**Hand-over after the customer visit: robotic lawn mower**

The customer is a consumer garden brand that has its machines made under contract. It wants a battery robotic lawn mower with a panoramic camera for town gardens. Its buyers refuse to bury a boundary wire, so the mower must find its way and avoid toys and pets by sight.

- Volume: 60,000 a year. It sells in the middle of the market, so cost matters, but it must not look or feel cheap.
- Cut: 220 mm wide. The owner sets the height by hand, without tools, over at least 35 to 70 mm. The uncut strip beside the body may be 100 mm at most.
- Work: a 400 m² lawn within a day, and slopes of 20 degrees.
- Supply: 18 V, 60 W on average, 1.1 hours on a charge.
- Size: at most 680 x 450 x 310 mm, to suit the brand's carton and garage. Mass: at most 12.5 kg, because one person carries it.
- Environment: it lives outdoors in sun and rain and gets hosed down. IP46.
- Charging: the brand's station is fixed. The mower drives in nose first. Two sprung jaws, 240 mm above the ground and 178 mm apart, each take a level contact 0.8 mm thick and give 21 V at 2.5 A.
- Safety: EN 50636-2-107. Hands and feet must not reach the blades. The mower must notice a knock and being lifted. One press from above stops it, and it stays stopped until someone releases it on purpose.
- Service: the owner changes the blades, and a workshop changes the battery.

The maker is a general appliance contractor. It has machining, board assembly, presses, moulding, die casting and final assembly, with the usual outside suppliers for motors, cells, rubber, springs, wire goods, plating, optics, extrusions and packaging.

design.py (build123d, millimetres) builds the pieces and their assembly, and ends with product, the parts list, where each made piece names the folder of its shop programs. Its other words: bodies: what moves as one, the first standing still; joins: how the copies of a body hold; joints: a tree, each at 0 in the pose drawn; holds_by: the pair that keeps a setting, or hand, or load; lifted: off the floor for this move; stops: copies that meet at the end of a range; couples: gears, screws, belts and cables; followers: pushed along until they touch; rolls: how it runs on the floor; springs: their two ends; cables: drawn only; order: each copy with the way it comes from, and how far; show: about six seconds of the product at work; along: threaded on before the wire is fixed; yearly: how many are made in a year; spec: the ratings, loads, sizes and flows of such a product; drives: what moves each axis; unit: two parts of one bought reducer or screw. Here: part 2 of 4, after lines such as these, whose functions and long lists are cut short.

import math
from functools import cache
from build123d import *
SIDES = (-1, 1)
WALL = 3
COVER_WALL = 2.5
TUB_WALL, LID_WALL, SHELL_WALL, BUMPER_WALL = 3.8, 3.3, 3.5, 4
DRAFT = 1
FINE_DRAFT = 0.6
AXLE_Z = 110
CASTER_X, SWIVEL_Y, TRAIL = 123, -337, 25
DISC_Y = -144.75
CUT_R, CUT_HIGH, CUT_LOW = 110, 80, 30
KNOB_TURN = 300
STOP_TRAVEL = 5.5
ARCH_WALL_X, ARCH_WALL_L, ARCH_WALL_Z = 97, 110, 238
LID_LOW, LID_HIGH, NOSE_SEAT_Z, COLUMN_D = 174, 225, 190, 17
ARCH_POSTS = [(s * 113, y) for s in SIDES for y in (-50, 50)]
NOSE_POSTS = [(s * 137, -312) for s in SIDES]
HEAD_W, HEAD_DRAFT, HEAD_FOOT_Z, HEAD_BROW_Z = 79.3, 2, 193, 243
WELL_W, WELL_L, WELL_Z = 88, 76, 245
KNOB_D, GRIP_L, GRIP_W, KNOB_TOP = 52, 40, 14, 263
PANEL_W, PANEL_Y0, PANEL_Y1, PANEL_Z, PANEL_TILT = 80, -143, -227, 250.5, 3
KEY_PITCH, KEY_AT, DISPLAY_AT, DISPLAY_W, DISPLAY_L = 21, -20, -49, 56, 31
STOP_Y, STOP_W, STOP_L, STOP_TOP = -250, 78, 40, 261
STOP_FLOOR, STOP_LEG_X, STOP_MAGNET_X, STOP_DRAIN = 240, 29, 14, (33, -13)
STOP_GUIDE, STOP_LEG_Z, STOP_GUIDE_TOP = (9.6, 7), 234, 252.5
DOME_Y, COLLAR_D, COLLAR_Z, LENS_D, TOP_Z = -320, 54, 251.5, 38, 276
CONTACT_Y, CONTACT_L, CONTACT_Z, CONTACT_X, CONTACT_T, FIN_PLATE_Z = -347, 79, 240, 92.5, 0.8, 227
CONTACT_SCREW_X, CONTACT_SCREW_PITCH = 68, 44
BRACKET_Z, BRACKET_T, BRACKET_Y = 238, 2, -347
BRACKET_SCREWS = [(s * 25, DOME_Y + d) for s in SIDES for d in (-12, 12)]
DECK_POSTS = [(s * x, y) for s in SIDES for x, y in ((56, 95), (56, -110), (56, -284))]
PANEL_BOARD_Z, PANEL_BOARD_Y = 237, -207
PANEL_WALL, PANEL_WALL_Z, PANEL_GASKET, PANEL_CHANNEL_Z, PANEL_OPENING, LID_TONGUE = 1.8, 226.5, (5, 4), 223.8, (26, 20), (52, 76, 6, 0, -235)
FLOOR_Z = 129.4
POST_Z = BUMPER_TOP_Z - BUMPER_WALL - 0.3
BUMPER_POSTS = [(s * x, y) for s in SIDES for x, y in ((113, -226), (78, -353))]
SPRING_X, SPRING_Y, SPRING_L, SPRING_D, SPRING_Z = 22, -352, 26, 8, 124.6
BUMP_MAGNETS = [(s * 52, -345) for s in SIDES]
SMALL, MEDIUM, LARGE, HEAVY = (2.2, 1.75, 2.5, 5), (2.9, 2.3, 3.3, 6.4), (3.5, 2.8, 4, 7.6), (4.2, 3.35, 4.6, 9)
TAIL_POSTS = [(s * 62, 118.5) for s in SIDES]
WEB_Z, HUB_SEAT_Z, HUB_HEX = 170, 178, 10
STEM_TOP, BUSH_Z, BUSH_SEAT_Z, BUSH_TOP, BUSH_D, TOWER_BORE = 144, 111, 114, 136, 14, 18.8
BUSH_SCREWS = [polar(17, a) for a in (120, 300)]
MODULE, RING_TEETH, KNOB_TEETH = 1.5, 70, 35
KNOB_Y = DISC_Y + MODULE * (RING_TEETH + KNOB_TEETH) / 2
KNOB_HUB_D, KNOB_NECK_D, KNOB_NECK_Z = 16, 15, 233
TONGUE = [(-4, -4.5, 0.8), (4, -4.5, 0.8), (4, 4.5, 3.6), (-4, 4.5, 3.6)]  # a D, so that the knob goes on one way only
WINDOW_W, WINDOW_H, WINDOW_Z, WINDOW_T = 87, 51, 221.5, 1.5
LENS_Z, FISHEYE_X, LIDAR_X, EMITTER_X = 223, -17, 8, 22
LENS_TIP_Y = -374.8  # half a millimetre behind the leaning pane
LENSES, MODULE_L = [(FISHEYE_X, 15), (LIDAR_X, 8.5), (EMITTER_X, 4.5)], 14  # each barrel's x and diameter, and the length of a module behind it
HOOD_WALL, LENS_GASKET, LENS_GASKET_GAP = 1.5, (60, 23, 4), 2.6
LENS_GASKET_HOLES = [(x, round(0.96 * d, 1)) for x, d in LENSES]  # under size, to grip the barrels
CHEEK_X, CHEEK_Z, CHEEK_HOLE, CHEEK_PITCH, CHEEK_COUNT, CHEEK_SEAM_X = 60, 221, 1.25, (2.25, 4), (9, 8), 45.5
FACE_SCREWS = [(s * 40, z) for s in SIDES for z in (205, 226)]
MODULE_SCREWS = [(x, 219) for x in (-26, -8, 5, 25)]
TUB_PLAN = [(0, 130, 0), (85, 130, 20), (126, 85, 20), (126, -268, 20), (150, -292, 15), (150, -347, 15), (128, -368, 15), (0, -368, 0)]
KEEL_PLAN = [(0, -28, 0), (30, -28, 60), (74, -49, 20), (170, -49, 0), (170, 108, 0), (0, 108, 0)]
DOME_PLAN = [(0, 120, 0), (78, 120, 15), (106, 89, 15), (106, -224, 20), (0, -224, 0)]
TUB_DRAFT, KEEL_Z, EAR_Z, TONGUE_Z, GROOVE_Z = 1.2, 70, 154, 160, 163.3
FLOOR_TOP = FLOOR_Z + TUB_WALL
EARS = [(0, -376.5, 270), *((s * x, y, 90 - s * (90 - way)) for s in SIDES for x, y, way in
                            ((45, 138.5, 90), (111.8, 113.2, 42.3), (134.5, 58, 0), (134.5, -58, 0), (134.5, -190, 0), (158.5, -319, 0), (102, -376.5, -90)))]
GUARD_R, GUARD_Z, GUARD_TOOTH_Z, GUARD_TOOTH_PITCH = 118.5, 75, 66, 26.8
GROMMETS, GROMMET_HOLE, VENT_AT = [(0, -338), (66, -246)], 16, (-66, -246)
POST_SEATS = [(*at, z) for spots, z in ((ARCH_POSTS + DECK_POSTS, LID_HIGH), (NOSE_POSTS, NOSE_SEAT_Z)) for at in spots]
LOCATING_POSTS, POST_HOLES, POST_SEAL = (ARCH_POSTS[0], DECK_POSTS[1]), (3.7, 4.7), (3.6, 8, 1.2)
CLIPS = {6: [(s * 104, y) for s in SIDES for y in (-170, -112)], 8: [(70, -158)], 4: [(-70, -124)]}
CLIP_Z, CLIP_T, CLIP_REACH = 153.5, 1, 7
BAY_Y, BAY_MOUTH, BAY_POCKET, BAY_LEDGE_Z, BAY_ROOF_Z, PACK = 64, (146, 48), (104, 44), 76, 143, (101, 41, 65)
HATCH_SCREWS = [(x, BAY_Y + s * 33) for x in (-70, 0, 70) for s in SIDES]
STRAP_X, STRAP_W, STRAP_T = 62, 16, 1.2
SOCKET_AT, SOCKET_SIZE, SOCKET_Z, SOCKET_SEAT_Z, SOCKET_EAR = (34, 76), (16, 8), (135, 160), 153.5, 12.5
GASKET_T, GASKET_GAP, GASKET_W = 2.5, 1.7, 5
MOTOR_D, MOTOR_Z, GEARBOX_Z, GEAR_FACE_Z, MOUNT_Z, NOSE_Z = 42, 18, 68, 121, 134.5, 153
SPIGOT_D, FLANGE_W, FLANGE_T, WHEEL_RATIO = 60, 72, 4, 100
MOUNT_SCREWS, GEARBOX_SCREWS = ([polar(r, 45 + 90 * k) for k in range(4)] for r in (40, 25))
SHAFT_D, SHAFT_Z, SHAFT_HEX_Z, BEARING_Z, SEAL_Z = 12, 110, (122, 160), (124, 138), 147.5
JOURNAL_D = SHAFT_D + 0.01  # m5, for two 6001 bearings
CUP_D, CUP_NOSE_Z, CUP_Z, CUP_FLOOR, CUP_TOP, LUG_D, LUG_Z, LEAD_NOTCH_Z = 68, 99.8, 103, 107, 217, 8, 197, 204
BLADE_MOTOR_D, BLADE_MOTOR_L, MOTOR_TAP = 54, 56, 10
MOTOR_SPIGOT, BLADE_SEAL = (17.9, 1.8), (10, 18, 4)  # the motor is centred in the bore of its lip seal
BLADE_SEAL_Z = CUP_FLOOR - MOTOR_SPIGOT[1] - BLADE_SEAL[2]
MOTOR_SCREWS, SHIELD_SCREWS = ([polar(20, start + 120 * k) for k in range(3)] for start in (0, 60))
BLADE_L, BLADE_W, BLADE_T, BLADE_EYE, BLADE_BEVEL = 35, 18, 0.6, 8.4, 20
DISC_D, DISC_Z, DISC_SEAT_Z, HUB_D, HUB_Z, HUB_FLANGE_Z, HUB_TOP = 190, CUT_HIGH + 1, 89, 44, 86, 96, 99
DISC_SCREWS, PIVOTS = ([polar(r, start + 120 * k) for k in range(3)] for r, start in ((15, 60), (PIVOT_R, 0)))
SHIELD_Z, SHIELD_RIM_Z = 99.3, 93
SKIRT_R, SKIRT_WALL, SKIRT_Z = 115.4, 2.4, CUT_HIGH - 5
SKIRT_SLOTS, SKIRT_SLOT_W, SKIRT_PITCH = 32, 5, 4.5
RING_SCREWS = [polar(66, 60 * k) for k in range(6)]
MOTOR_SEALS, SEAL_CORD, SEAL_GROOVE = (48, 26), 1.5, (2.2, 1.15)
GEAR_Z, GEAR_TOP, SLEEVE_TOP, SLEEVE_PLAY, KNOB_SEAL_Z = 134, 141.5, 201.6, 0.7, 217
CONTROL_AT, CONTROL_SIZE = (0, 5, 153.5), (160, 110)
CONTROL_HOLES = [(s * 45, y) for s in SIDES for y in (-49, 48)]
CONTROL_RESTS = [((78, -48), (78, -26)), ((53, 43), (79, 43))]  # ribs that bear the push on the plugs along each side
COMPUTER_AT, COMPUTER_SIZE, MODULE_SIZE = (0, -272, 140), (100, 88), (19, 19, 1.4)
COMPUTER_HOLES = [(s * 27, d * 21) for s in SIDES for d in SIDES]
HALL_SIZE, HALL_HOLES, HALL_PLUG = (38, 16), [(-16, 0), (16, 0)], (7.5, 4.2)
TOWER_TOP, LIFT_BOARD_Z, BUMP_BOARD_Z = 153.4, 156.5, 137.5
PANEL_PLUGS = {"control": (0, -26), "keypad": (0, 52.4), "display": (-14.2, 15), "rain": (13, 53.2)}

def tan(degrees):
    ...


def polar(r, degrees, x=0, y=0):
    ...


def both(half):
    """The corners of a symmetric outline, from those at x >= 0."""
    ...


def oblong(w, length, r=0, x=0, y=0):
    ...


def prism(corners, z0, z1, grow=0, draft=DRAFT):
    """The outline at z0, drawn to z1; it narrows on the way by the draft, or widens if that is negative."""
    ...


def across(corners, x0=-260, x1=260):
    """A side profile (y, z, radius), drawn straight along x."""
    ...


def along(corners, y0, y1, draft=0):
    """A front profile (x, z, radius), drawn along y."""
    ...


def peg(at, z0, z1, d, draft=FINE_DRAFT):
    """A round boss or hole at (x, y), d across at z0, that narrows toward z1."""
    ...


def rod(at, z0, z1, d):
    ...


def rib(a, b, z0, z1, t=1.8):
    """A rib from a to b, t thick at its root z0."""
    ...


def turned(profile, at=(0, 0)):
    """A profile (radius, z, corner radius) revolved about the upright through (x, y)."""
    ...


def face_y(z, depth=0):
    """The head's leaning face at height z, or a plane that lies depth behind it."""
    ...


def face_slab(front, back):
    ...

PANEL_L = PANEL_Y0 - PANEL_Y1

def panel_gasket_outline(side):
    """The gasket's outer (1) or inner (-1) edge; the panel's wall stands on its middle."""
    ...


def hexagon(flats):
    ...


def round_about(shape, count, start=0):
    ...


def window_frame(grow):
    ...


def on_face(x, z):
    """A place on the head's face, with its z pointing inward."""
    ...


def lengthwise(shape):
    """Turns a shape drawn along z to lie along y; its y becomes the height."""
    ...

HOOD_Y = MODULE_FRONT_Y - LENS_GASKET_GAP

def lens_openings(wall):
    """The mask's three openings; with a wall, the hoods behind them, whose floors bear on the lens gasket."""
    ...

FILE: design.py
@cache
def make_head_face():
    seat = -(BRACKET_Y - BRACKET_T)
    holes = [(s * CHEEK_X + (i - (CHEEK_COUNT[0] - 1) / 2) * CHEEK_PITCH[0], CHEEK_Z + (j - (CHEEK_COUNT[1] - 1) / 2) * CHEEK_PITCH[1])
             for s in SIDES for i in range(CHEEK_COUNT[0]) for j in range(CHEEK_COUNT[1])]
    with BuildPart() as face:
        add(along(both([(0, 188, 0), (76.9, 188, 0), (74.5, 246.5, 0), (0, 252, 700)]), -392, -355, FINE_DRAFT) & face_slab(0, 2.2))
        add(along(oblong(WINDOW_W + 4.4, WINDOW_H + 1.5, 1, 0, WINDOW_Z - 1.4), -392, -355, FINE_DRAFT) & face_slab(1, WINDOW_T + 2.2))
        add([lengthwise(peg(at, seat, -face_y(at[1] + 4), MEDIUM[3], -FINE_DRAFT)) & face_slab(2, 60) for at in FACE_SCREWS])
        add([hood & face_slab(2, 60) for hood in lens_openings(HOOD_WALL)])
        add(window_frame(0.25) & face_slab(-5, WINDOW_T + 0.1), mode=Mode.SUBTRACT)
        add([*lens_openings(0), *(lengthwise(peg((x, LENS_Z), HOOD_WALL + 1 - HOOD_Y, -HOOD_Y, d + 1)) for x, d in LENSES)], mode=Mode.SUBTRACT)
        add([lengthwise(peg(at, -face_y(at[1]) + 1, -face_y(at[1], 3.2), CHEEK_HOLE, DRAFT)) for at in holes], mode=Mode.SUBTRACT)
        add([on_face(s * CHEEK_SEAM_X, 219) * prism(oblong(1.2, 63), -0.1, 0.4, draft=35) for s in SIDES], mode=Mode.SUBTRACT)  # the seams between window and cheeks
        add([lengthwise(peg(at, seat, -face_y(at[1], 5), MEDIUM[1])) for at in FACE_SCREWS], mode=Mode.SUBTRACT)
    return face.part


def make_window():
    """One closed clear pane, bonded all round; the dark face behind it masks all but the three lenses."""
    with BuildPart() as window:
        add(window_frame(0) & face_slab(0, WINDOW_T))
    return window.part


def lens_gasket_outline():
    return oblong(*LENS_GASKET[:2], 2)


def make_lens_gasket():
    """Closed-cell foam on the three barrels. The hoods squeeze it by a third, which shuts water and dust out from the back of the pane."""
    with BuildPart() as gasket:
        add(prism(lens_gasket_outline(), 0, LENS_GASKET[2], draft=0))
        add([rod((x, 0), 0, LENS_GASKET[2], d) for x, d in LENS_GASKET_HOLES], mode=Mode.SUBTRACT)
    return gasket.part


BRACKET_W, BRACKET_FOOT_Z, BRACKET_TAIL_Y, BRACKET_BEND = 96, 197, -294, 2


def make_camera_bracket():
    with BuildPart() as bracket:
        add(across([(BRACKET_TAIL_Y, BRACKET_Z), (BRACKET_TAIL_Y, BRACKET_Z + BRACKET_T), (BRACKET_Y - BRACKET_T, BRACKET_Z + BRACKET_T, BRACKET_BEND + BRACKET_T),
                    (BRACKET_Y - BRACKET_T, BRACKET_FOOT_Z), (BRACKET_Y, BRACKET_FOOT_Z), (BRACKET_Y, BRACKET_Z, BRACKET_BEND)], -BRACKET_W / 2, BRACKET_W / 2))
        add([rod((0, DOME_Y), 230, 245, LENS_D + 0.4), *(rod(at, 230, 245, MEDIUM[2]) for at in BRACKET_SCREWS)], mode=Mode.SUBTRACT)
        add([lengthwise(rod(at, 340, 355, d)) for spots, d in ((FACE_SCREWS, MEDIUM[2]), (MODULE_SCREWS, 2.4)) for at in spots], mode=Mode.SUBTRACT)
    return bracket.part


def optical_module(x, width, lenses):
    """A sealed module that stands on the bracket's front; lenses: x and diameter."""
    back = -(BRACKET_Y - BRACKET_T)
    with BuildPart() as module:
        add(lengthwise(prism(oblong(width, 21, 2, x, LENS_Z), back, back + MODULE_L, draft=0)))
        for at, d in lenses:
            tip, glass = -LENS_TIP_Y, 0.4 * d
            add(lengthwise(turned([(0, back), (d / 2, back), (d / 2, tip - 0.27 * d), (0.42 * d, tip - 0.2 * d), (0.36 * d, tip - 0.2 * d), (0.18 * d, tip, glass), (0, tip)], (at, LENS_Z))))
        add([lengthwise(rod(at, back, back + 6, 2)) for at in MODULE_SCREWS if abs(at[0] - x) < width / 2], mode=Mode.SUBTRACT)
    return module.part


def make_fisheye_camera():
    return optical_module(FISHEYE_X, 26, LENSES[:1])


def make_lidar():
    return optical_module((LIDAR_X + EMITTER_X) / 2, 29, LENSES[1:])


def make_panoramic_camera():
    rise = 10
    with BuildPart() as camera:
        with BuildSketch(Plane.XZ):
            with BuildLine():
                Polyline((0, TOP_Z), (0, BRACKET_Z), (LENS_D / 2, BRACKET_Z), (LENS_D / 2, TOP_Z - rise))
                RadiusArc((LENS_D / 2, TOP_Z - rise), (0, TOP_Z), -(LENS_D ** 2 / 4 + rise ** 2) / (2 * rise))
            make_face()
        revolve()
        add([prism(oblong(58, 40, 4), BRACKET_Z - 2, BRACKET_Z, draft=0), prism(oblong(30, 30, 3), BRACKET_Z - 16, BRACKET_Z - 2, draft=0)])
        add([rod((x, y - DOME_Y), 230, 240, MEDIUM[2]) for x, y in BRACKET_SCREWS], mode=Mode.SUBTRACT)
    return camera.part


def make_dome_collar():
    r, bore = COLLAR_D / 2, LENS_D / 2 + 0.15
    with BuildPart() as collar:
        add(turned([(r, COLLAR_Z), (r - 0.2, 259), (bore + 1, 266), (bore, 266), (bore + 0.15, COLLAR_Z + 2.5), (bore + 1.4, COLLAR_Z + 2.5), (bore + 1.45, COLLAR_Z),
                    (bore + 3, COLLAR_Z), (bore + 3.2, 260.4), (r - 2.2, 258.1), (r - 2, COLLAR_Z)]))
    return collar.part


CONTACT_TAB_W, CONTACT_ROOT_X, CONTACT_TIP_X = 8, 80, 64
QUICK_TAB, TERMINAL_X, TERMINAL_L = (4.8, 66.5), 73.5, 15  # a DIN 46244 tab 4.8 x 0.8 and the x of its tip
RAIN_LEAD_Z = 237


def contact_outline():
    """The strip in the flat, with a tab for each screw, and one between them for the lead, so that no plastic carries the contact's pressure."""
    ends = CONTACT_L / 2 - 2
    tabs = [(CONTACT_SCREW_PITCH / 2, CONTACT_TAB_W, CONTACT_TIP_X, 2), (0, *QUICK_TAB, 1), (-CONTACT_SCREW_PITCH / 2, CONTACT_TAB_W, CONTACT_TIP_X, 2)]
    return [(CONTACT_ROOT_X, -ends, 1), (CONTACT_X, -ends, 3), (CONTACT_X, ends, 3), (CONTACT_ROOT_X, ends, 1),
            *((x, y + d * w / 2, r) for y, w, tip, nose in tabs for x, d, r in ((CONTACT_ROOT_X, 1, 1), (tip, 1, nose), (tip, -1, nose), (CONTACT_ROOT_X, -1, 1)))]


def make_contact_strip():
    with BuildPart() as strip:
        add(prism(contact_outline(), CONTACT_Z - CONTACT_T / 2, CONTACT_Z + CONTACT_T / 2, draft=0))
        add([rod((CONTACT_SCREW_X, d * CONTACT_SCREW_PITCH / 2), 235, 245, SMALL[2]) for d in SIDES], mode=Mode.SUBTRACT)
    return strip.part


def contact_fin():
    """A bar round the strip, a plug for the deck's window, and a plate below that lies on the side of the head."""
    wall_x, half = HEAD_W - (CONTACT_Z - 4 - HEAD_FOOT_Z) * tan(HEAD_DRAFT), CONTACT_L / 2 + 1
    with BuildPart() as fin:
        for d in SIDES:
            add(prism([(wall_x, -half), (85.5, -half, 3), (85.5, half, 3), (wall_x, half)], CONTACT_Z, CONTACT_Z + d * 4, draft=HEAD_DRAFT))
            add(prism(oblong(6, CONTACT_SCREW_PITCH + 13, 0, wall_x - 0.5), CONTACT_Z, CONTACT_Z + d * 1.8, draft=5))
        add(prism(oblong(2.2, CONTACT_L, 0, wall_x + 1.1), CONTACT_Z, FIN_PLATE_Z, draft=HEAD_DRAFT) & across(both([(half - 1.5, CONTACT_Z - 2), (half - 6, FIN_PLATE_Z - 1)])))
    return fin.part


def make_contact_fin():
    with BuildPart() as fin:
        add(contact_fin())
        add(make_contact_strip(), mode=Mode.SUBTRACT)
    return fin.part


STOP_WALL = 2.2
STOP_SKIRT_Z = STOP_FLOOR + STOP_TRAVEL
STOP_MAGNETS = [(s * STOP_MAGNET_X, 0) for s in SIDES]


def make_stop_button():
    roof = STOP_TOP - STOP_WALL
    with BuildPart() as button:
        add(prism(oblong(STOP_W + 1, STOP_L + 0.6, 7), STOP_SKIRT_Z, STOP_TOP, draft=1.5))
        fillet(button.edges().group_by(Axis.Z)[-1], 2)
        add(prism(oblong(STOP_W + 1, STOP_L + 0.6, 7), STOP_SKIRT_Z, roof, -STOP_WALL, 1.5), mode=Mode.SUBTRACT)
        add([peg((s * STOP_LEG_X, 0), STOP_LEG_Z, roof + 1, MEDIUM[3], -FINE_DRAFT) for s in SIDES])
        add([peg((0, 0), roof - 7, roof + 1, 7.4, -DRAFT), *(peg(at, STOP_SKIRT_Z + 0.5, roof + 1, 11, -FINE_DRAFT) for at in STOP_MAGNETS)])
        add([peg((0, 0), roof - 8, roof, 4.6), *(peg((s * STOP_LEG_X, 0), STOP_LEG_Z, roof - 1.8, MEDIUM[1]) for s in SIDES)], mode=Mode.SUBTRACT)
        add([hole for at in STOP_MAGNETS for hole in (rod(at, STOP_SKIRT_Z, STOP_SKIRT_Z + 3.5, 8.15), peg(at, STOP_SKIRT_Z, roof, 6.8))], mode=Mode.SUBTRACT)
    return button.part


KNOB_Z = WELL_Z + 0.4


def make_knob():
    """It is pushed on to the knob gear's tongue when the mower is shut; a spring ring draws its slit neck tight."""
    r = KNOB_D / 2
    with BuildPart() as knob:
        add(turned([(0, KNOB_Z), (r, KNOB_Z), (r - 0.02, KNOB_Z + 1.2), (r - 0.4, KNOB_Z + 2.4), (0, KNOB_Z + 2.4)]))
        add(prism(oblong(GRIP_W + 0.6, GRIP_L + 1, 4), KNOB_Z + 2.4, KNOB_TOP, draft=1.5))
        fillet(knob.edges().group_by(Axis.Z)[-1], 1.5)
        add(peg((0, 0), KNOB_Z, KNOB_NECK_Z, KNOB_NECK_D + 0.1))
        add([prism(TONGUE, KNOB_NECK_Z, KNOB_TOP - 2.2, -0.045, FINE_DRAFT), prism(TONGUE, KNOB_NECK_Z, KNOB_NECK_Z + 1.2, 0.5, 30),
             prism(oblong(KNOB_NECK_D + 2, 1.6), KNOB_NECK_Z, KNOB_NECK_Z + 8),
             *(prism(oblong(9.6, 10, 1, y=s * 13.2), KNOB_Z, KNOB_TOP - 2.2, draft=FINE_DRAFT) for s in SIDES)], mode=Mode.SUBTRACT)
        add(prism(oblong(1.2, 9, y=12), KNOB_TOP - 0.4, KNOB_TOP + 1, draft=-10), mode=Mode.SUBTRACT)  # the pointer
    return knob.part


def make_keypad():
    with BuildPart() as keypad:
        add(prism(oblong(PANEL_W - 1, PANEL_L - 1, 5.5, y=-PANEL_L / 2), 0, 0.8, draft=0))
        add([turned([(0, 0), (6, 0), (6, 0.8), (4.5, 1.5, 3), (0, 1.5)], (k * KEY_PITCH, KEY_AT)) for k in (-1, 0, 1)])
        add(prism(oblong(DISPLAY_W + 0.4, DISPLAY_L + 0.4, 2.7, y=DISPLAY_AT), -1, 2, draft=0), mode=Mode.SUBTRACT)
    return keypad.part


def make_display():
    with BuildPart() as display:
        add(prism(oblong(DISPLAY_W, DISPLAY_L, 2.5, y=DISPLAY_AT), -COVER_WALL, 0.5, draft=0))
        add(prism(oblong(DISPLAY_W + 8, DISPLAY_L + 4, 1, y=DISPLAY_AT), -COVER_WALL - 1.6, -COVER_WALL, draft=0))
    return display.part


RAIN_PIN = [(0, -12), (1.2, -12), (1.5, -11.5), (1.5, 0), (3.3, 0), (3.3, 0.8), (2.6, 2.9, 2.6), (0, 3.2)]


def make_rain_pin():
    with BuildPart() as pin:
        add(turned(RAIN_PIN))
    return pin.part


def make_speaker():
    with BuildPart() as speaker:
        add(turned([(0, 1), (8.5, 1), (8.5, 0), (10, 0), (10, 2.5), (6, 3), (6, 5), (0, 5)]))
    return speaker.part


# ---------------------------------------------------------------- tub, lid and battery bay

def closed(half):
    """both(), for an outline that crosses the centre line square."""
    return both([c for c in half if c[0]])


def wheel_frame(side):
    return Plane((0, 0, AXLE_Z), x_dir=(0, side, 0), z_dir=(side, 0, 0)).location


def shifted(spots, x, y):
    return [(x + a, y + b) for a, b in spots]


SWIVELS = [(s * CASTER_X, SWIVEL_Y) for s in SIDES]
STRAP_SCREWS = [(s * STRAP_X, BAY_Y) for s in SIDES]
SOCKET_SCREWS = shifted([(s * SOCKET_EAR, 0) for s in SIDES], *SOCKET_AT)
CLIP_SCREWS = [at for spots in CLIPS.values() for at in spots]
CUT_TRAVEL = CUT_HIGH - CUT_LOW


def tub_body(wall):
    """The tub with its keel for the drives and the battery, or the room inside it."""
    keel = prism(closed(KEEL_PLAN), FLOOR_Z + wall, 60, -wall)
    step = prism(oblong(400, 600, y=-120), FLOOR_Z + wall, 62, draft=0) - keel
    top = TONGUE_Z + 1 if wall else EAR_Z
    return prism(closed(TUB_PLAN), top, KEEL_Z + wall, (top - EAR_Z) * tan(TUB_DRAFT) - wall, TUB_DRAFT) - step


def tub_hollows(wall):
    """What is open from below: the battery bay and the two blind caster towers; with a wall, their outsides."""
    return [prism(oblong(*BAY_MOUTH, 4, y=BAY_Y), KEEL_Z - 1, BAY_LEDGE_Z + wall, wall), prism(oblong(*BAY_POCKET, 2, y=BAY_Y), KEEL_Z, BAY_ROOF_Z + wall, wall, FINE_DRAFT),
            *(peg(at, BUSH_SEAT_Z, TOWER_TOP - COVER_WALL + wall, TOWER_BORE + 2 * wall) for at in SWIVELS)]


def tower_foot(x, y):
    """The part of a caster tower under the floor, with two screw bosses and four gussets."""
    gusset = rib((10, 0), (22, 0), FLOOR_Z + 1, BUSH_SEAT_Z + 1, 2.6) & along([(9, FLOOR_Z + 2), (23, FLOOR_Z + 2), (12.8, BUSH_SEAT_Z), (9, BUSH_SEAT_Z)], -5, 5)
    return [Pos(x, y) * part for part in (peg((0, 0), BUSH_SEAT_Z, FLOOR_Z + 1, TOWER_BORE + 5.8, -FINE_DRAFT), *(peg(at, BUSH_SEAT_Z, FLOOR_Z + 1, MEDIUM[3], -FINE_DRAFT) for at in BUSH_SCREWS),
                                          *(rib(polar(11, a), polar(15, a), FLOOR_Z + 1, BUSH_SEAT_Z, 2.6) for a in (120, 300)), *round_about(gusset, 2), *round_about(gusset, 2, 60))]

def tub_ear(x, y, way):
    plate = prism([(-9.8, -8), (4.5, -8, 4), (4.5, 8, 4), (-9.8, 8)], EAR_Z, EAR_Z - WALL, draft=2)
    gussets = [rib((-9.8, s * 6), (2, s * 6), EAR_Z - 1, 140) & along([(-11, 139), (-8.6, 141), (2.5, EAR_Z - 2.5), (2.5, EAR_Z), (-11, EAR_Z)], -9, 9) for s in SIDES]
    return [Pos(x, y) * Rot(0, 0, way) * part for part in (plate, *gussets)]


def blade_guard():
    """The wall round the cutting disc, with its teeth and a rib in front of each."""
    horseshoe = [(GUARD_R, -47.5), *((x, DISC_Y - GUARD_R, GUARD_R - 0.5) for x in (GUARD_R, -GUARD_R)), (-GUARD_R, -47.5)]
    wall = prism(horseshoe, FLOOR_Z + 1, GUARD_TOOTH_Z, 1.5, FINE_DRAFT) - prism(horseshoe[1:3] + [(-GUARD_R, 0), (GUARD_R, 0)], FLOOR_Z + 2, GUARD_TOOTH_Z - 1, -1.5, -FINE_DRAFT)
    spots = [(k + 0.5) * GUARD_TOOTH_PITCH for k in range(-4, 4)]
    teeth = [(x + d, z) for x in spots for d, z in ((-2.1, GUARD_Z), (-1.6, GUARD_TOOTH_Z - 1), (1.6, GUARD_TOOTH_Z - 1), (2.1, GUARD_Z))]
    front = lambda x, reach=0: polar(GUARD_R + reach, math.degrees(math.asin(x / GUARD_R)) - 90, 0, DISC_Y)
    return [*(wall & along([(-130, 140), (-130, GUARD_Z), *teeth, (130, GUARD_Z), (130, 140)], -300, -47.3)).solids(),
            *(rib(front(x), front(x, 8), FLOOR_Z + 1, GUARD_TOOTH_Z + 1, 3) for x in spots)]


def guide_drum():
    """The motor cup slides on four straight ribs in it; two slots take the cup's lugs, and a notch its lead."""
    r = CUP_D / 2
    drum = turned([(r + 0.8, FLOOR_Z), (r + 4.6, FLOOR_Z), (r + 3.65, CUP_TOP), (r + 1.75, CUP_TOP)])
    way = rib((r - 1, 0), (r + 2.9, 0), FLOOR_Z, CUP_TOP - 3, 4) - prism(oblong(2 * r + 0.4, 20), 120, 230, draft=0)
    slots = [prism(oblong(100, LUG_D + 0.4), LUG_Z - CUT_TRAVEL - LUG_D / 2 - 0.3, 220, draft=-FINE_DRAFT), prism(oblong(12, 30, y=-r), LEAD_NOTCH_Z, 220, draft=-3)]
    return Pos(0, DISC_Y) * drum.fuse(*round_about(way, 4, 45)).cut(*slots)


@cache
def tub_without_mounts():
    lift_posts = [at for x, y in SWIVELS for at in shifted(HALL_HOLES, x, y)]
    bump_posts = [at for x, y in BUMP_MAGNETS for at in shifted(HALL_HOLES, x, y)]
    control_posts = shifted(CONTROL_HOLES, *CONTROL_AT[:2])
    # Screwed from above: places, seat, the pilot hole's floor, screw
    posts = [(lift_posts, LIFT_BOARD_Z, FLOOR_TOP + 8, SMALL), (bump_posts, BUMP_BOARD_Z, FLOOR_TOP - 1.6, SMALL), (shifted(COMPUTER_HOLES, *COMPUTER_AT[:2]), COMPUTER_AT[2], FLOOR_TOP - 1, MEDIUM),
             ([p for p in control_posts if p[1] < 0], CONTROL_AT[2], FLOOR_TOP, MEDIUM), ([p for p in control_posts if p[1] > 0], CONTROL_AT[2], BAY_ROOF_Z + 1.2, MEDIUM),
             (SOCKET_SCREWS, SOCKET_SEAT_Z, BAY_ROOF_Z + 1.2, MEDIUM), (CLIP_SCREWS, CLIP_Z, FLOOR_TOP, MEDIUM)]
    # Screwed from below into blind bosses: places, face, depth, pilot, boss
    blind = [(shifted(RING_SCREWS, 0, DISC_Y), FLOOR_Z, 10, MEDIUM[1], MEDIUM[3]),
             (BUMPER_POSTS, POST_Z, 13, LARGE[1], LARGE[3]), (TAIL_POSTS, FLOOR_Z, 11.5, LARGE[1], LARGE[3]), (STRAP_SCREWS, BAY_LEDGE_Z, 9.5, LARGE[1], LARGE[3])]
    with BuildPart() as room:
        add(tub_body(TUB_WALL))
        add([*tub_hollows(COVER_WALL), *(peg(at, z, BAY_ROOF_Z + 1 if floor > BAY_ROOF_Z else FLOOR_Z, screw[3], -FINE_DRAFT) for spots, z, floor, screw in posts for at in spots),
             *(peg(at, z + depth + 2, z, boss, -FINE_DRAFT) for spots, z, depth, _, boss in blind for at in spots), *(peg(at, KEEL_Z + 11, KEEL_Z, 8, -FINE_DRAFT) for at in HATCH_SCREWS),
             peg((0, KNOB_Y), FLOOR_Z, FLOOR_TOP + 11, 16.7),
             *(rib(polar(56, a, 0, DISC_Y), polar(end, a, 0, DISC_Y), FLOOR_Z, FLOOR_TOP + 5, 2.2) for a, end in ((0, 124), (180, 124), (25, 137), (155, 137), (-25, 137), (205, 137))),
             *(rib((s * 58, -322), (s * 58, -205), FLOOR_Z, FLOOR_TOP + 5, 2.2) for s in SIDES), rib((-124, -212), (124, -212), FLOOR_Z, FLOOR_TOP + 4, 2.2),
             *(rib((s * x, -50), (s * x, 106), KEEL_Z, KEEL_Z + 10.5, 2.6) for s in SIDES for x in (88, 106)), *(rib((-124, y), (124, y), KEEL_Z, KEEL_Z + 10, 2.6) for y in (-14, 18)),
             *(rib((s * 58, y), (s * 150, y), FLOOR_Z, FLOOR_TOP + 7, 2.6) for s in SIDES for y in (-250, -290)), *(rib((s * 98, -366), (s * 98, -52), FLOOR_Z, FLOOR_TOP + 6, 2.6) for s in SIDES),
             *(rib(*((s * x, y) for x, y in ends), KEEL_Z, CONTROL_AT[2], 3.4) for s in SIDES for ends in CONTROL_RESTS),
             *(rib((s * 112, y), (s * 128, y), KEEL_Z, TONGUE_Z - 4, 3.2) for s in SIDES for y in (46, 70))], mode=Mode.SUBTRACT)
    with BuildPart() as tub:
        add(tub_body(0))
        add([prism(closed(TUB_PLAN), EAR_Z, TONGUE_Z, draft=2), *(part for ear in EARS for part in tub_ear(*ear)), *blade_guard(), *(part for at in SWIVELS for part in tower_foot(*at)),
             *(peg(at, FLOOR_Z + 1, POST_Z, 8) for at in BUMPER_POSTS),
             *(prism(oblong(SPRING_D, 2.6, 0, s * SPRING_X, SPRING_Y + SPRING_L / 2 + 1.3), FLOOR_Z + 1, SPRING_Z - 3.5, 0.06, FINE_DRAFT) for s in SIDES)])
        add([room.part, *tub_hollows(0), peg((0, KNOB_Y), FLOOR_Z - 1, FLOOR_TOP + 8.5, 11.6), rod((0, DISC_Y), 120, 140, CUP_D + 5),
             prism(oblong(*SOCKET_SIZE, 1, *SOCKET_AT), BAY_ROOF_Z - 1, BAY_ROOF_Z + 4, 0.4), *(peg(at, BUSH_SEAT_Z - 1, FLOOR_Z + 1, MEDIUM[1]) for x, y in SWIVELS for at in shifted(BUSH_SCREWS, x, y)),
             *(peg(at, z + 1, floor, screw[1]) for spots, z, floor, screw in posts for at in spots), *(peg(at, z - 1, z + depth, pilot) for spots, z, depth, pilot, _ in blind for at in spots),
             *(rod(at, KEEL_Z - 1, KEEL_Z + 9, 4) for at in HATCH_SCREWS), *(peg((x, y), EAR_Z + 1, EAR_Z - 4, LARGE[2], -DRAFT) for x, y, _ in EARS)], mode=Mode.SUBTRACT)
        add(guide_drum())
    return tub.part


def drive_mount(side):
    """The ring and the four bosses outside a side wall."""
    return [wheel_frame(side) * part for part in (peg((0, 0), MOUNT_Z, 123.8, SPIGOT_D + 8.4, -DRAFT), *(peg(at, MOUNT_Z, 123.8, HEAVY[3], -DRAFT) for at in MOUNT_SCREWS))]


def drive_bore(side, end=MOUNT_Z + 1):
    """The bore for the drive's spigot, with the seat of its O-ring, and the pilot holes."""
    r = SPIGOT_D / 2
    bore = turned([(0, 118), (r - 0.05, 118), (r + 0.12, MOUNT_Z - 1.5), (r + 2.55, MOUNT_Z - 1.5), (r + 2.65, end), (0, end)])
    return [wheel_frame(side) * part for part in (bore, *(peg(at, end, 124.7, HEAVY[1]) for at in MOUNT_SCREWS))]


@cache
def make_tub():
    with BuildPart() as tub:
        add(tub_without_mounts())
        add([part for s in SIDES for part in drive_mount(s)])
        add([part for s in SIDES for part in drive_bore(s)], mode=Mode.SUBTRACT)
    return tub.part


def lid_body(wall):
    """The lid's low nose, its dome with a tongue under the stop button, and the columns that carry the shell and the deck; or the room inside them."""
    low = prism(closed(TUB_PLAN), TONGUE_Z - 4 if wall else GROOVE_Z + 1, LID_LOW - wall, -TUB_WALL - 0.1 - wall, 1.5)
    bays = [prism(oblong(30, COLUMN_D, 8, x - math.copysign(15 - COLUMN_D / 2, x), y), LID_LOW - 4, LID_HIGH - wall, -wall, FINE_DRAFT) for x, y in ARCH_POSTS]
    columns = [peg(at, LID_LOW - 4, z - wall, COLUMN_D - 2 * wall) for spots, z in ((DECK_POSTS[2::3], LID_HIGH), (NOSE_POSTS, NOSE_SEAT_Z)) for at in spots]
    return low.fuse(prism(closed(DOME_PLAN), LID_LOW - 4, LID_HIGH - wall, -wall, 2.5), prism(oblong(*LID_TONGUE), LID_LOW - 4, LID_HIGH - wall, -wall), *bays, *columns)


@cache
def make_lid():
    plan, roof, lip_z = closed(TUB_PLAN), LID_HIGH - LID_WALL, TONGUE_Z - 2.5
    collar = turned([(CUP_D / 2 + 4.6, SLEEVE_TOP + SLEEVE_PLAY), (CUP_D / 2 + 7.2, SLEEVE_TOP + SLEEVE_PLAY), (CUP_D / 2 + 7.5, LID_HIGH), (CUP_D / 2 + 4.3, LID_HIGH)], (0, DISC_Y))
    # The knob's boss is coned outside for the spring, and inside for the O-ring
    mouth = KNOB_SEAL_Z - 1.7
    knob_boss = turned([(0, mouth), (11.1, mouth), (11.9, mouth + 2.5), (12, LID_HIGH), (0, LID_HIGH)], (0, KNOB_Y))
    with BuildPart() as room:
        add(lid_body(LID_WALL))
        add([collar - prism(oblong(14, 30, y=DISC_Y - CUP_D / 2), 190, 230), knob_boss,
             *(rib((s * 80, -222), (s * 80, 118), LID_HIGH, roof - 10, 2.4) for s in SIDES), *(rib((s * 28, -92), (s * 28, 118), LID_HIGH, roof - 8, 2.4) for s in SIDES),
             *(rib((-103, y), (103, y), LID_HIGH, roof - 9, 2.4) for y in (-90, -30, 25, 75))], mode=Mode.SUBTRACT)
    with BuildPart() as lid:
        add(prism(plan, lip_z, GROOVE_Z + WALL, 2.8, 1.5))
        add([lid_body(0), *(peg((x, y), lip_z, z, 8.4, DRAFT) for x, y, _ in EARS for z in (EAR_Z, EAR_Z + 16.5)),
             *(Pos(x, y) * Rot(0, 0, way) * tie for x, y, way in EARS
               for tie in (prism(oblong(6, 4.6, x=-4.6), lip_z, GROOVE_Z + 2), rib((-14, 0), (-2.4, 0), GROOVE_Z + 1, EAR_Z + 16, 2.6)))])
        add([rib((s * ARCH_WALL_X, -ARCH_WALL_L / 2), (s * ARCH_WALL_X, ARCH_WALL_L / 2), LID_HIGH - 1, ARCH_WALL_Z, 2) for s in SIDES])  # the backs of the wheel arches
        groove = prism(plan, lip_z - 1, GROOVE_Z, 0.7, 1.5) - prism(plan, lip_z - 2, GROOVE_Z + 1, -TUB_WALL - 0.8, -1.5)
        channel = prism(panel_gasket_outline(1), PANEL_CHANNEL_Z, LID_HIGH + 1, -0.15, -DRAFT) - prism(panel_gasket_outline(-1), PANEL_CHANNEL_Z, LID_HIGH + 1, 0.15)
        knob_bore = turned([(0, mouth), (10.5, mouth), (9.65, KNOB_SEAL_Z), (9.6, KNOB_SEAL_Z + 2.6), (KNOB_HUB_D / 2 + 1.1, KNOB_SEAL_Z + 2.6), (KNOB_HUB_D / 2 + 0.3, KNOB_SEAL_Z + 3.6),
                            (KNOB_HUB_D / 2 + 0.18, LID_HIGH + 1), (0, LID_HIGH + 1)], (0, KNOB_Y))
        add([room.part, groove, channel, knob_bore, *(peg((x, y), EAR_Z - 1, EAR_Z + 14.2, LARGE[1]) for x, y, _ in EARS),
             *(peg((x, y), z + 1, z - 4, POST_HOLES[(x, y) not in LOCATING_POSTS], -FINE_DRAFT) for x, y, z in POST_SEATS),
             *(peg(at, LID_LOW + 1, LID_LOW - 4, d, -DRAFT) for spots, d in ((GROMMETS, GROMMET_HOLE), ([VENT_AT], 12.2)) for at in spots),
             prism(oblong(*PANEL_OPENING, 4, 0, PANEL_BOARD_Y + PANEL_PLUGS["control"][1]), LID_HIGH + 1, roof - 1, draft=-3)], mode=Mode.SUBTRACT)
    return lid.part


SEAL_H, SEAL_W = 5, 5.6


def make_main_seal():
    """Closed-cell silicone sponge, wider than the lid's groove, which grips it. The tub's tongue squeezes it by a third, with some 50 N for each screw."""
    plan, middle = closed(TUB_PLAN), GROOVE_Z - SEAL_H / 2
    with BuildPart() as seal:
        for d in SIDES:
            add(prism(plan, middle, middle + d * SEAL_H / 2, (SEAL_W - TUB_WALL) / 2, 8) - prism(plan, middle, middle + d * SEAL_H / 2, (-SEAL_W - TUB_WALL) / 2, -8))
    return seal.part


def gasket_outline(grow):
    """The foot of the hatch's rim, which the gasket hugs, moved outward by grow."""
    return oblong(BAY_MOUTH[0] - 0.6 + 2 * grow, BAY_MOUTH[1] - 0.6 + 2 * grow, 3.7 + grow)


def make_hatch_gasket():
    with BuildPart() as gasket:
        add(prism(gasket_outline(GASKET_W), 0, GASKET_T, draft=0))
        add(prism(gasket_outline(0), 0, GASKET_T, draft=0), mode=Mode.SUBTRACT)
    return gasket.part


HATCH_Z = KEEL_Z - GASKET_GAP


def make_hatch():
    screws = shifted(HATCH_SCREWS, 0, -BAY_Y)
    with BuildPart() as hatch:
        add(prism(oblong(BAY_MOUTH[0] + 16, BAY_MOUTH[1] + 29, 8), HATCH_Z, HATCH_Z - COVER_WALL, draft=1.5))
        add([*(peg(at, HATCH_Z, KEEL_Z, 7.4, 3) for at in screws), prism(gasket_outline(0), HATCH_Z, KEEL_Z + 1.5, draft=3)])
        add([prism(oblong(BAY_MOUTH[0] - 4, BAY_MOUTH[1] - 4, 2), HATCH_Z, KEEL_Z + 2, draft=-3), *(peg(at, KEEL_Z + 1, HATCH_Z - 3, 3.5) for at in screws)], mode=Mode.SUBTRACT)
    return hatch.part


def strap_outline():
    return oblong(2 * STRAP_X + STRAP_W, STRAP_W, 3)


def make_battery_strap():
    with BuildPart() as strap:
        add(prism(strap_outline(), 0, STRAP_T, draft=0))
        add([rod((s * STRAP_X, 0), 0, STRAP_T, LARGE[2]) for s in SIDES], mode=Mode.SUBTRACT)
    return strap.part


def make_battery():
    with BuildPart() as pack:
        Box(*PACK, align=(Align.CENTER, Align.CENTER, Align.MIN))
        fillet(pack.edges(), 4)
        add(prism(oblong(*SOCKET_SIZE, 1, SOCKET_AT[0], SOCKET_AT[1] - BAY_Y), SOCKET_Z[0] - BAY_LEDGE_Z - 0.5, PACK[2], 0.2, 0), mode=Mode.SUBTRACT)
    return pack.part


def make_battery_socket():
    """The pack plugs on to it as it is pushed into its bay."""
    with BuildPart() as socket:
        add([prism(oblong(*SOCKET_SIZE, 1), *SOCKET_Z, draft=0), prism(oblong(2 * SOCKET_EAR + 7, 10, 2), SOCKET_SEAT_Z, SOCKET_SEAT_Z + 2, draft=0)])
        add([rod((s * SOCKET_EAR, 0), *SOCKET_Z, MEDIUM[2]) for s in SIDES], mode=Mode.SUBTRACT)
    return socket.part


PAD = (44, 30, 3)


def make_battery_pad():
    with BuildPart() as pad:
        add(prism(oblong(*PAD[:2], 3), 0, PAD[2], draft=0))
    return pad.part


# ---------------------------------------------------------------- wheel drive

def drive_flange(stock):
    """The die casting, with stock in the bores that are turned."""
    r, plate = SPIGOT_D / 2 - 0.2, MOUNT_Z + FLANGE_T
    face, shoulder = GEAR_FACE_Z, BEARING_Z[1] + 8
    with BuildPart() as flange:
        add(prism(oblong(FLANGE_W, FLANGE_W, 7.7), MOUNT_Z, plate, draft=3))
        add([turned([(r, MOUNT_Z), (r - 0.3, face), (r - 2.9, face), (r - 3.4, MOUNT_Z)]), turned([(0, face), (17, face), (17.6, MOUNT_Z + 1), (17.1, shoulder + 2), (14.5, shoulder + 3), (14.3, NOSE_Z), (0, NOSE_Z)]),
             *(peg(at, MOUNT_Z, face, 7.6, 2) for at in GEARBOX_SCREWS), *round_about(prism(oblong(7, 3, x=19.5), MOUNT_Z, face + 2, draft=2), 4, 45)])
        bore = [(13.8, face), (14 - 2 * stock, shoulder - stock), (10.8, shoulder - stock), (11 - stock, NOSE_Z)] if stock else [(14.5, face), (14, face + 0.5), (14, shoulder), (11, shoulder), (11, NOSE_Z)]
        add([turned([(0, face), *bore, (0, NOSE_Z)]), *(peg(at, MOUNT_Z, plate, HEAVY[2] + 0.4, 3) for at in MOUNT_SCREWS)], mode=Mode.SUBTRACT)
    return flange.part


GEARBOX_TAP = 10


def make_drive_flange():
    with BuildPart() as flange:
        add(drive_flange(0))
        add([rod(at, GEAR_FACE_Z, GEAR_FACE_Z + GEARBOX_TAP, 3) for at in GEARBOX_SCREWS], mode=Mode.SUBTRACT)
    return flange.part


COLLAR_R, SHAFT_TAP = 7.5, 14
GEAR_END_FLATS, WHEEL_END_FLATS = HUB_HEX - 0.05, HUB_HEX - 0.15  # the wheel's socket is cold formed and plated
SHAFT_PROFILE = [(0, SHAFT_Z), (4.5, SHAFT_Z), (5.8, SHAFT_Z + 0.8), (5.8, SHAFT_HEX_Z[0]), (JOURNAL_D / 2, SHAFT_HEX_Z[0] + 0.8), (JOURNAL_D / 2, BEARING_Z[0] + 8), (COLLAR_R, BEARING_Z[0] + 8),
                 (COLLAR_R, BEARING_Z[1]), (JOURNAL_D / 2, BEARING_Z[1]), (JOURNAL_D / 2, SHAFT_HEX_Z[1] - 0.8), (5.8, SHAFT_HEX_Z[1]), (5.8, HUB_SEAT_Z - 0.8), (4.5, HUB_SEAT_Z), (0, HUB_SEAT_Z)]


def make_wheel_shaft():
    with BuildPart() as shaft:
        add(turned(SHAFT_PROFILE))
        add([rod((0, 0), z0, z1, 16) - prism(hexagon(flats), z0, z1, draft=0)
             for flats, z0, z1 in ((GEAR_END_FLATS, SHAFT_Z, SHAFT_HEX_Z[0]), (WHEEL_END_FLATS, SHAFT_HEX_Z[1], HUB_SEAT_Z))], mode=Mode.SUBTRACT)
        add(rod((0, 0), HUB_SEAT_Z, HUB_SEAT_Z - SHAFT_TAP, 6), mode=Mode.SUBTRACT)
    return shaft.part


def make_wheel_motor_stator():
    r = MOTOR_D / 2
    with BuildPart() as stator:
        add(turned([(0, MOTOR_Z), (r, MOTOR_Z, 2), (r, GEARBOX_Z), (2.55, GEARBOX_Z), (2.55, GEARBOX_Z - 7), (11, GEARBOX_Z - 7), (11, MOTOR_Z + 11), (2.55, MOTOR_Z + 11), (2.55, MOTOR_Z + 3), (0, MOTOR_Z + 3)]))
    return stator.part


def make_wheel_motor_rotor():
    """Magnet rotor, shaft and the first sun gear."""
    with BuildPart() as rotor:
        add(turned([(0, MOTOR_Z + 3.1), (2.5, MOTOR_Z + 3.1), (2.5, MOTOR_Z + 11.1), (10.5, MOTOR_Z + 11.1), (10.5, GEARBOX_Z - 7.1), (2.5, GEARBOX_Z - 7.1), (2.5, GEARBOX_Z + 4), (4, GEARBOX_Z + 4), (4, GEARBOX_Z + 12), (0, GEARBOX_Z + 12)]))
    return rotor.part


def make_gearbox_ring():
    r = MOTOR_D / 2
    with BuildPart() as ring:
        add(turned([(6, GEARBOX_Z), (r, GEARBOX_Z), (r, GEAR_FACE_Z - 5), (29, GEAR_FACE_Z - 5), (29, GEAR_FACE_Z), (13.98, GEAR_FACE_Z), (13.98, BEARING_Z[0] - 0.2), (10.05, BEARING_Z[0] - 0.2),
                    (10.05, GEAR_FACE_Z - 4), (17.5, GEAR_FACE_Z - 4), (17.5, GEARBOX_Z + 3), (6, GEARBOX_Z + 3)]))
        add([rod(at, GEAR_FACE_Z - 5, GEAR_FACE_Z, 3.4) for at in GEARBOX_SCREWS], mode=Mode.SUBTRACT)
    return ring.part


def make_gearbox_carrier():
    """Three planet stages and the output with its hexagon socket; the teeth are not drawn."""
    with BuildPart() as carrier:
        for stage in range(3):
            z = GEARBOX_Z + 3.1 + 12.5 * stage
            add([*(rod(polar(10.8, 120 * k + 40 * stage), z, z + 9.5, 13) for k in range(3)), rod((0, 0), z + 9.5, z + 12.5, 32)])
        add([rod((0, 0), GEARBOX_Z + 40, GEAR_FACE_Z - 4.1, 32), rod((0, 0), GEARBOX_Z + 40, SHAFT_HEX_Z[0] - 0.3, 20)])
        add(prism(hexagon(HUB_HEX), SHAFT_Z - 0.5, BEARING_Z[0], draft=0), mode=Mode.SUBTRACT)
    return carrier.part


# ---------------------------------------------------------------- cutting unit and height mechanism

def seal_groove(bore, z, way):
    """The groove for an O-ring in the face at z, from the outside inward; way: -1 if it sinks, 1 if it rises."""
    r, half, floor = (bore + SEAL_CORD) / 2, SEAL_GROOVE[0] / 2, z + way * SEAL_GROOVE[1]
    return [(r + half, z), (r + half, floor), (r - half, floor), (r - half, z)]


# Two O-rings under the motor shut its screw holes off from the inside of the cup
CUP_BORE = [(CUP_D / 2 - 2.3, CUP_TOP), (CUP_D / 2 - 3.5, CUP_FLOOR, 1), *(corner for bore in MOTOR_SEALS for corner in seal_groove(bore, CUP_FLOOR, -1)),
            (9.3, CUP_FLOOR), (9, CUP_FLOOR - 0.4), (8.95, BLADE_SEAL_Z), (6.1, BLADE_SEAL_Z), (6, CUP_NOSE_Z)]


def cup_holes():
    return [turned([(0, CUP_Z - 1), (2.2, CUP_Z - 1), (2.25, CUP_FLOOR - 0.4), (2.65, CUP_FLOOR), (0, CUP_FLOOR)], at) for at in (*MOTOR_SCREWS, *SHIELD_SCREWS)]


def make_motor_cup():
    r = CUP_D / 2
    with BuildPart() as cup:
        add(turned([(11.4, CUP_NOSE_Z), (11.5, CUP_Z), (r, CUP_Z, 1.5), (r, CUP_TOP), *CUP_BORE]))
        add([Plane.YZ * rod((0, LUG_Z), s * (r - 1.5), s * (r + 8.5), LUG_D) for s in SIDES])
        add(cup_holes(), mode=Mode.SUBTRACT)
        add([along(oblong(6.2, 2.4, 1, s * (r + 3.5), LUG_Z), 0, d * LUG_D, -DRAFT) for s in SIDES for d in SIDES], mode=Mode.SUBTRACT)
        add(along(oblong(12, 30, 3, 0, LEAD_NOTCH_Z + 15), -r + 5, -r - 2, -DRAFT), mode=Mode.SUBTRACT)
    return cup.part


def make_blade_motor_stator():
    r, top, pilot, nose = BLADE_MOTOR_D / 2, CUP_FLOOR + BLADE_MOTOR_L, MOTOR_SPIGOT[0] / 2, CUP_FLOOR - MOTOR_SPIGOT[1]
    with BuildPart() as stator:
        add(turned([(5.05, nose), (pilot - 0.3, nose), (pilot, nose + 0.3), (pilot, CUP_FLOOR), (r, CUP_FLOOR), (r, top, 3), (0, top), (0, top - 3), (4.05, top - 3), (4.05, top - 12), (14, top - 12), (14, CUP_FLOOR + 10), (5.05, CUP_FLOOR + 10)]))
        add([rod(at, CUP_FLOOR, CUP_FLOOR + MOTOR_TAP, 4) for at in (*MOTOR_SCREWS, *SHIELD_SCREWS)], mode=Mode.SUBTRACT)
    return stator.part


KEY_W, KEY_REACH, BLADE_SHAFT_D = 2, 5, 8  # DIN 6885 key


def make_blade_motor_rotor():
    top, r = CUP_FLOOR + BLADE_MOTOR_L, BLADE_SHAFT_D / 2 - 0.01
    with BuildPart() as rotor:
        add(turned([(0, HUB_Z + 12), (2, HUB_Z + 12), (2, HUB_Z + 0.6), (r - 0.4, HUB_Z + 0.6), (r, HUB_Z + 1), (r, HUB_TOP), (4.6, HUB_TOP), (5, HUB_TOP + 1.2), (5, CUP_FLOOR + 10.1), (13.5, CUP_FLOOR + 10.1),
                    (13.5, top - 12.1), (4, top - 12.1), (4, top - 3.1), (0, top - 3.1)]))
        add(prism(oblong(1.6, KEY_W - 0.02, x=KEY_REACH - 0.95), HUB_Z + 2, HUB_TOP - 1, draft=0))
    return rotor.part


HUB_PILOT_D = 16
HUB_PROFILE = [(HUB_PILOT_D / 2 - 0.5, HUB_Z), (HUB_PILOT_D / 2, HUB_Z + 0.5), (HUB_PILOT_D / 2, DISC_SEAT_Z), (HUB_D / 2 - 0.5, DISC_SEAT_Z), (HUB_D / 2, DISC_SEAT_Z + 0.5),
               (HUB_D / 2, HUB_FLANGE_Z - 0.5), (HUB_D / 2 - 0.5, HUB_FLANGE_Z), (7.5, HUB_FLANGE_Z), (7.5, HUB_TOP - 0.5), (7, HUB_TOP)]


def make_disc_hub():
    with BuildPart() as hub:
        add(turned([(BLADE_SHAFT_D / 2, HUB_Z), *HUB_PROFILE, (BLADE_SHAFT_D / 2, HUB_TOP)]))
        add([prism(oblong(KEY_REACH, KEY_W, x=KEY_REACH / 2), HUB_Z, HUB_TOP, draft=0), *(rod(at, HUB_Z, HUB_TOP, 4) for at in DISC_SCREWS)], mode=Mode.SUBTRACT)
    return hub.part


def make_cutting_disc():
    r, bore = DISC_D / 2, HUB_PILOT_D / 2 + 0.1
    with BuildPart() as disc:
        add(turned([(bore + 0.05, HUB_Z), (30, HUB_Z, 10), (50, DISC_Z, 10), (r - 0.2, DISC_Z, 2), (r, DISC_Z + 8), (r - 2.4, DISC_Z + 8), (r - 2.7, DISC_Z + WALL, 1), (50.4, DISC_Z + WALL, 7), (30.4, DISC_SEAT_Z, 13), (bore, DISC_SEAT_Z)]))
        add([*(peg(at, DISC_Z + 1, DISC_Z + 11, 10.2) for at in PIVOTS), *round_about(rib((32, 0), (r - 1.5, 0), DISC_Z + 1, DISC_Z + 7, 2) - along([(0, DISC_Z), (57, DISC_Z), (31, HUB_Z + 1), (0, HUB_Z + 1)], -5, 5), 6, 30)])
        add([*(rod(at, DISC_Z - 1, DISC_Z + 9, 5) for at in PIVOTS), *(peg(at, HUB_Z - 1, DISC_SEAT_Z + 1, 4.5) for at in DISC_SCREWS)], mode=Mode.SUBTRACT)
    return disc.part


BLADE_HOLE = 6.2


def blade_outline():
    return oblong(BLADE_L, BLADE_W, 0.5, BLADE_L / 2 - BLADE_EYE)


def make_blade():
    """Ground on both long edges, since the disc turns either way."""
    run = BLADE_T / tan(BLADE_BEVEL)
    with BuildPart() as blade:
        add(prism(blade_outline(), 0, BLADE_T, draft=0))
        add(across(both([(BLADE_W / 2, 0), (BLADE_W / 2 - run, BLADE_T)]), -20, 40), mode=Mode.INTERSECT)
        add(rod((0, 0), -1, 1, BLADE_HOLE), mode=Mode.SUBTRACT)
    return blade.part


PIVOT_HEAD, PIVOT_SHOULDER, PIVOT_SHANK, PIVOT_SOCKET, PIVOT_RELIEF = (9, 2.8), (6, 1.2), 7, (3, 2), (3.1, 1.2)
PIVOT_TOP = PIVOT_SHOULDER[1] + PIVOT_HEAD[1]
BLADE_SCREW = [(0, -PIVOT_SHANK), (2, -PIVOT_SHANK), (2, 0), (PIVOT_SHOULDER[0] / 2, 0), (PIVOT_SHOULDER[0] / 2, PIVOT_SHOULDER[1]), (PIVOT_HEAD[0] / 2, PIVOT_SHOULDER[1]),
               (PIVOT_HEAD[0] / 2, PIVOT_TOP - 0.8), (PIVOT_HEAD[0] / 2 - 0.8, PIVOT_TOP), (0, PIVOT_TOP)]


def make_blade_screw():
    with BuildPart() as screw:
        add(turned(BLADE_SCREW))
        add(turned([(PIVOT_RELIEF[0] / 2, 0), (3, 0), (3, -PIVOT_RELIEF[1]), (PIVOT_RELIEF[0] / 2, -PIVOT_RELIEF[1])]), mode=Mode.SUBTRACT)
        add(prism(hexagon(PIVOT_SOCKET[0]), PIVOT_TOP - PIVOT_SOCKET[1], PIVOT_TOP, draft=0), mode=Mode.SUBTRACT)
    return screw.part


BELLOWS_LIP, BELLOWS_GAP, BELLOWS_BEAD = 1.2, 1.5, 0.8


def shield_body(wall):
    """The skirt's bell, which just passes the keel at the rear; or the room inside it."""
    top, foot = SHIELD_Z if wall else CUP_Z - BELLOWS_GAP, SKIRT_Z - wall
    r = SKIRT_R - wall
    return turned([(0, foot), (r, foot), (r - (top - foot) * tan(FINE_DRAFT), top, 4 - wall), (0, top)])

def make_shield():
    """Its skirt goes up and down with the blades and ends 5 below them: closed at the sides and the rear, and a comb in front that lets grass in but no finger, not even a small child's."""
    top, start = CUP_Z - BELLOWS_GAP, 270 - SKIRT_PITCH * (SKIRT_SLOTS - 1) / 2
    slot = prism(oblong(14, SKIRT_SLOT_W, x=SKIRT_R), SKIRT_Z - 1, SHIELD_RIM_Z - 2, draft=DRAFT)
    with BuildPart() as shield:
        add(shield_body(0))
        add([shield_body(SKIRT_WALL),
             *(slot.rotate(Axis.Z, start + SKIRT_PITCH * k) for k in range(SKIRT_SLOTS))], mode=Mode.SUBTRACT)
        add([turned([(0, top - 1), (26.7, top - 1), (26.5, CUP_Z), (0, CUP_Z)]), turned([(23.9, SHIELD_Z + 1), (24.1, SHIELD_RIM_Z), (25.7, SHIELD_RIM_Z), (25.9, SHIELD_Z + 1)])])
        add([rib(polar(25, a), polar(SKIRT_R - 1.7, a), SHIELD_Z + 1, 95) for a in range(15, 360, 30)])
        add([peg((0, 0), SHIELD_Z - 1, CUP_Z + 1, 23.6, DRAFT), *(peg(at, SHIELD_Z - 1, CUP_Z + 1, 4.5) for at in SHIELD_SCREWS),
             *(peg(polar(19.4, 120 * k), SHIELD_Z - 1, CUP_Z + 1, 9) for k in range(3))], mode=Mode.SUBTRACT)
    return shield.part


BELLOWS_R, BELLOWS_FLANGE_R, BELLOWS_WALL, BELLOWS_WEBS = (36.5, 53), 60, 0.9, 6


def bellows_profile():
    """The inner and the outer side of the folds, from the lip under the cup to the flange under the tub. Each has a bead, which is squeezed by a quarter."""
    low, high = (z - BELLOWS_GAP + BELLOWS_LIP / 2 for z in (CUP_Z, FLOOR_Z))
    bead = lambda r, z: [(r + d, z + BELLOWS_BEAD * rise) for d, rise in ((-0.9, 0), (-0.4, 1), (0.4, 1), (0.9, 0))]
    sides = []
    for s in SIDES:
        half, side = s * BELLOWS_WALL / 2, []
        level = lambda k: low + (high - low) * k / BELLOWS_WEBS + (-1) ** (k + 1) * s * (BELLOWS_LIP if k in (0, BELLOWS_WEBS) else BELLOWS_WALL) / 2
        for k in range(BELLOWS_WEBS):
            r, turn = BELLOWS_R[1 - k % 2] + half, 1.3 + half * (-1) ** k
            side += [(r, level(k), turn), (r, level(k + 1), turn)]
        if s < 0:
            side = [*bead(28.4, level(0)), *side, *bead(BELLOWS_FLANGE_R - 2.5, level(BELLOWS_WEBS))]
        sides.append([(27, level(0)), *side, (BELLOWS_FLANGE_R, level(BELLOWS_WEBS))])
    return sides


def make_bellows():
    inner, outer = bellows_profile()
    with BuildPart() as bellows:
        add(turned(outer + inner[::-1]))
    return bellows.part


RING_Z = FLOOR_Z - 3.8


def make_bellows_ring():
    seat = FLOOR_Z - BELLOWS_GAP
    with BuildPart() as ring:
        add(turned([(54.8, RING_Z), (69.4, RING_Z), (69.5, RING_Z - 5), (71.4, RING_Z - 5), (71.5, FLOOR_Z),
                    (BELLOWS_FLANGE_R + 0.8, FLOOR_Z), (BELLOWS_FLANGE_R + 0.7, seat), (54.6, seat)]))
        add([peg(at, RING_Z - 1, FLOOR_Z + 1, MEDIUM[2] + 0.1) for at in RING_SCREWS], mode=Mode.SUBTRACT)
    return ring.part


def gear(teeth, start):
    """A spur gear of involute teeth, 20 degrees, with a tooth at the angle start."""
    pitch = MODULE * teeth / 2
    involute = lambda r: math.degrees(math.tan(a := math.acos(min(pitch * math.cos(math.radians(20)) / r, 1))) - a)
    half = lambda r: 90 / teeth - math.degrees(0.06 / pitch) + involute(pitch) - involute(r)
    radii, edges = (pitch - 1.25 * MODULE, pitch, pitch + MODULE), []
    flank = lambda k, s: [Vector(*polar(r, start + 360 * k / teeth + s * half(r)), GEAR_Z) for r in radii]
    for k in range(teeth):
        rising, falling = flank(k, -1), flank(k, 1)[::-1]
        edges += [Edge.make_three_point_arc(*rising), Edge.make_line(rising[2], falling[0]), Edge.make_three_point_arc(*falling), Edge.make_line(falling[2], flank(k + 1, -1)[0])]
    return Solid.extrude(Face(Wire(edges)), (0, 0, GEAR_TOP - GEAR_Z))


def timing_mark(y):
    """A dot on each gear; they face each other at the highest cut, where the pointer reads true."""
    return peg((0, y), GEAR_TOP - 0.5, GEAR_TOP + 0.6, 2.2, 10)


SLEEVE_TURN = KNOB_TURN * KNOB_TEETH / RING_TEETH


def ramp():
    """The room over one of the sleeve's two helical ramps; its ends are the stops of the cup's lug."""
    r = CUP_D / 2 + 4.3
    slope = CUT_TRAVEL / math.radians(SLEEVE_TURN) / r
    height = lambda a: LUG_Z - LUG_D / 2 * math.hypot(1, slope) - CUT_TRAVEL * a / SLEEVE_TURN
    end = math.degrees(math.asin(LUG_D / 2 / r))
    sections = []
    for k in range(13):
        a = -end + (SLEEVE_TURN + 2 * end) * k / 12
        lean = Vector(*polar(tan(FINE_DRAFT) * (215 - height(a)) * (k / 6 - 1), a + 90), 215 - height(a))
        inner, outer = (Vector(*polar(radius, a), height(a)) for radius in (r - 2, r + 5))
        sections.append(Wire.make_polygon([inner, outer, outer + lean, inner + lean]))
    return Solid.make_loft(sections)


@cache
def make_height_sleeve():
    r, root = CUP_D / 2 + 4.85, MODULE * (RING_TEETH / 2 - 1.25)
    with BuildPart() as sleeve:
        add(turned([(r, FLOOR_TOP), (r + 3.2, FLOOR_TOP), (r + 3.35, GEAR_TOP - 1), (r + 2.65, SLEEVE_TOP), (r - 0.75, SLEEVE_TOP)]))
        add(round_about(ramp(), 2), mode=Mode.SUBTRACT)
        add(gear(RING_TEETH, 90 + 180 / RING_TEETH) - turned([(0, GEAR_Z - 1), (root - 2.2, GEAR_Z - 1), (root - 2.4, GEAR_TOP - 2.5), (r + 1, GEAR_TOP - 2.5), (r + 1, GEAR_TOP + 1), (0, GEAR_TOP + 1)]))
        add(timing_mark(root - 2))
    return sleeve.part
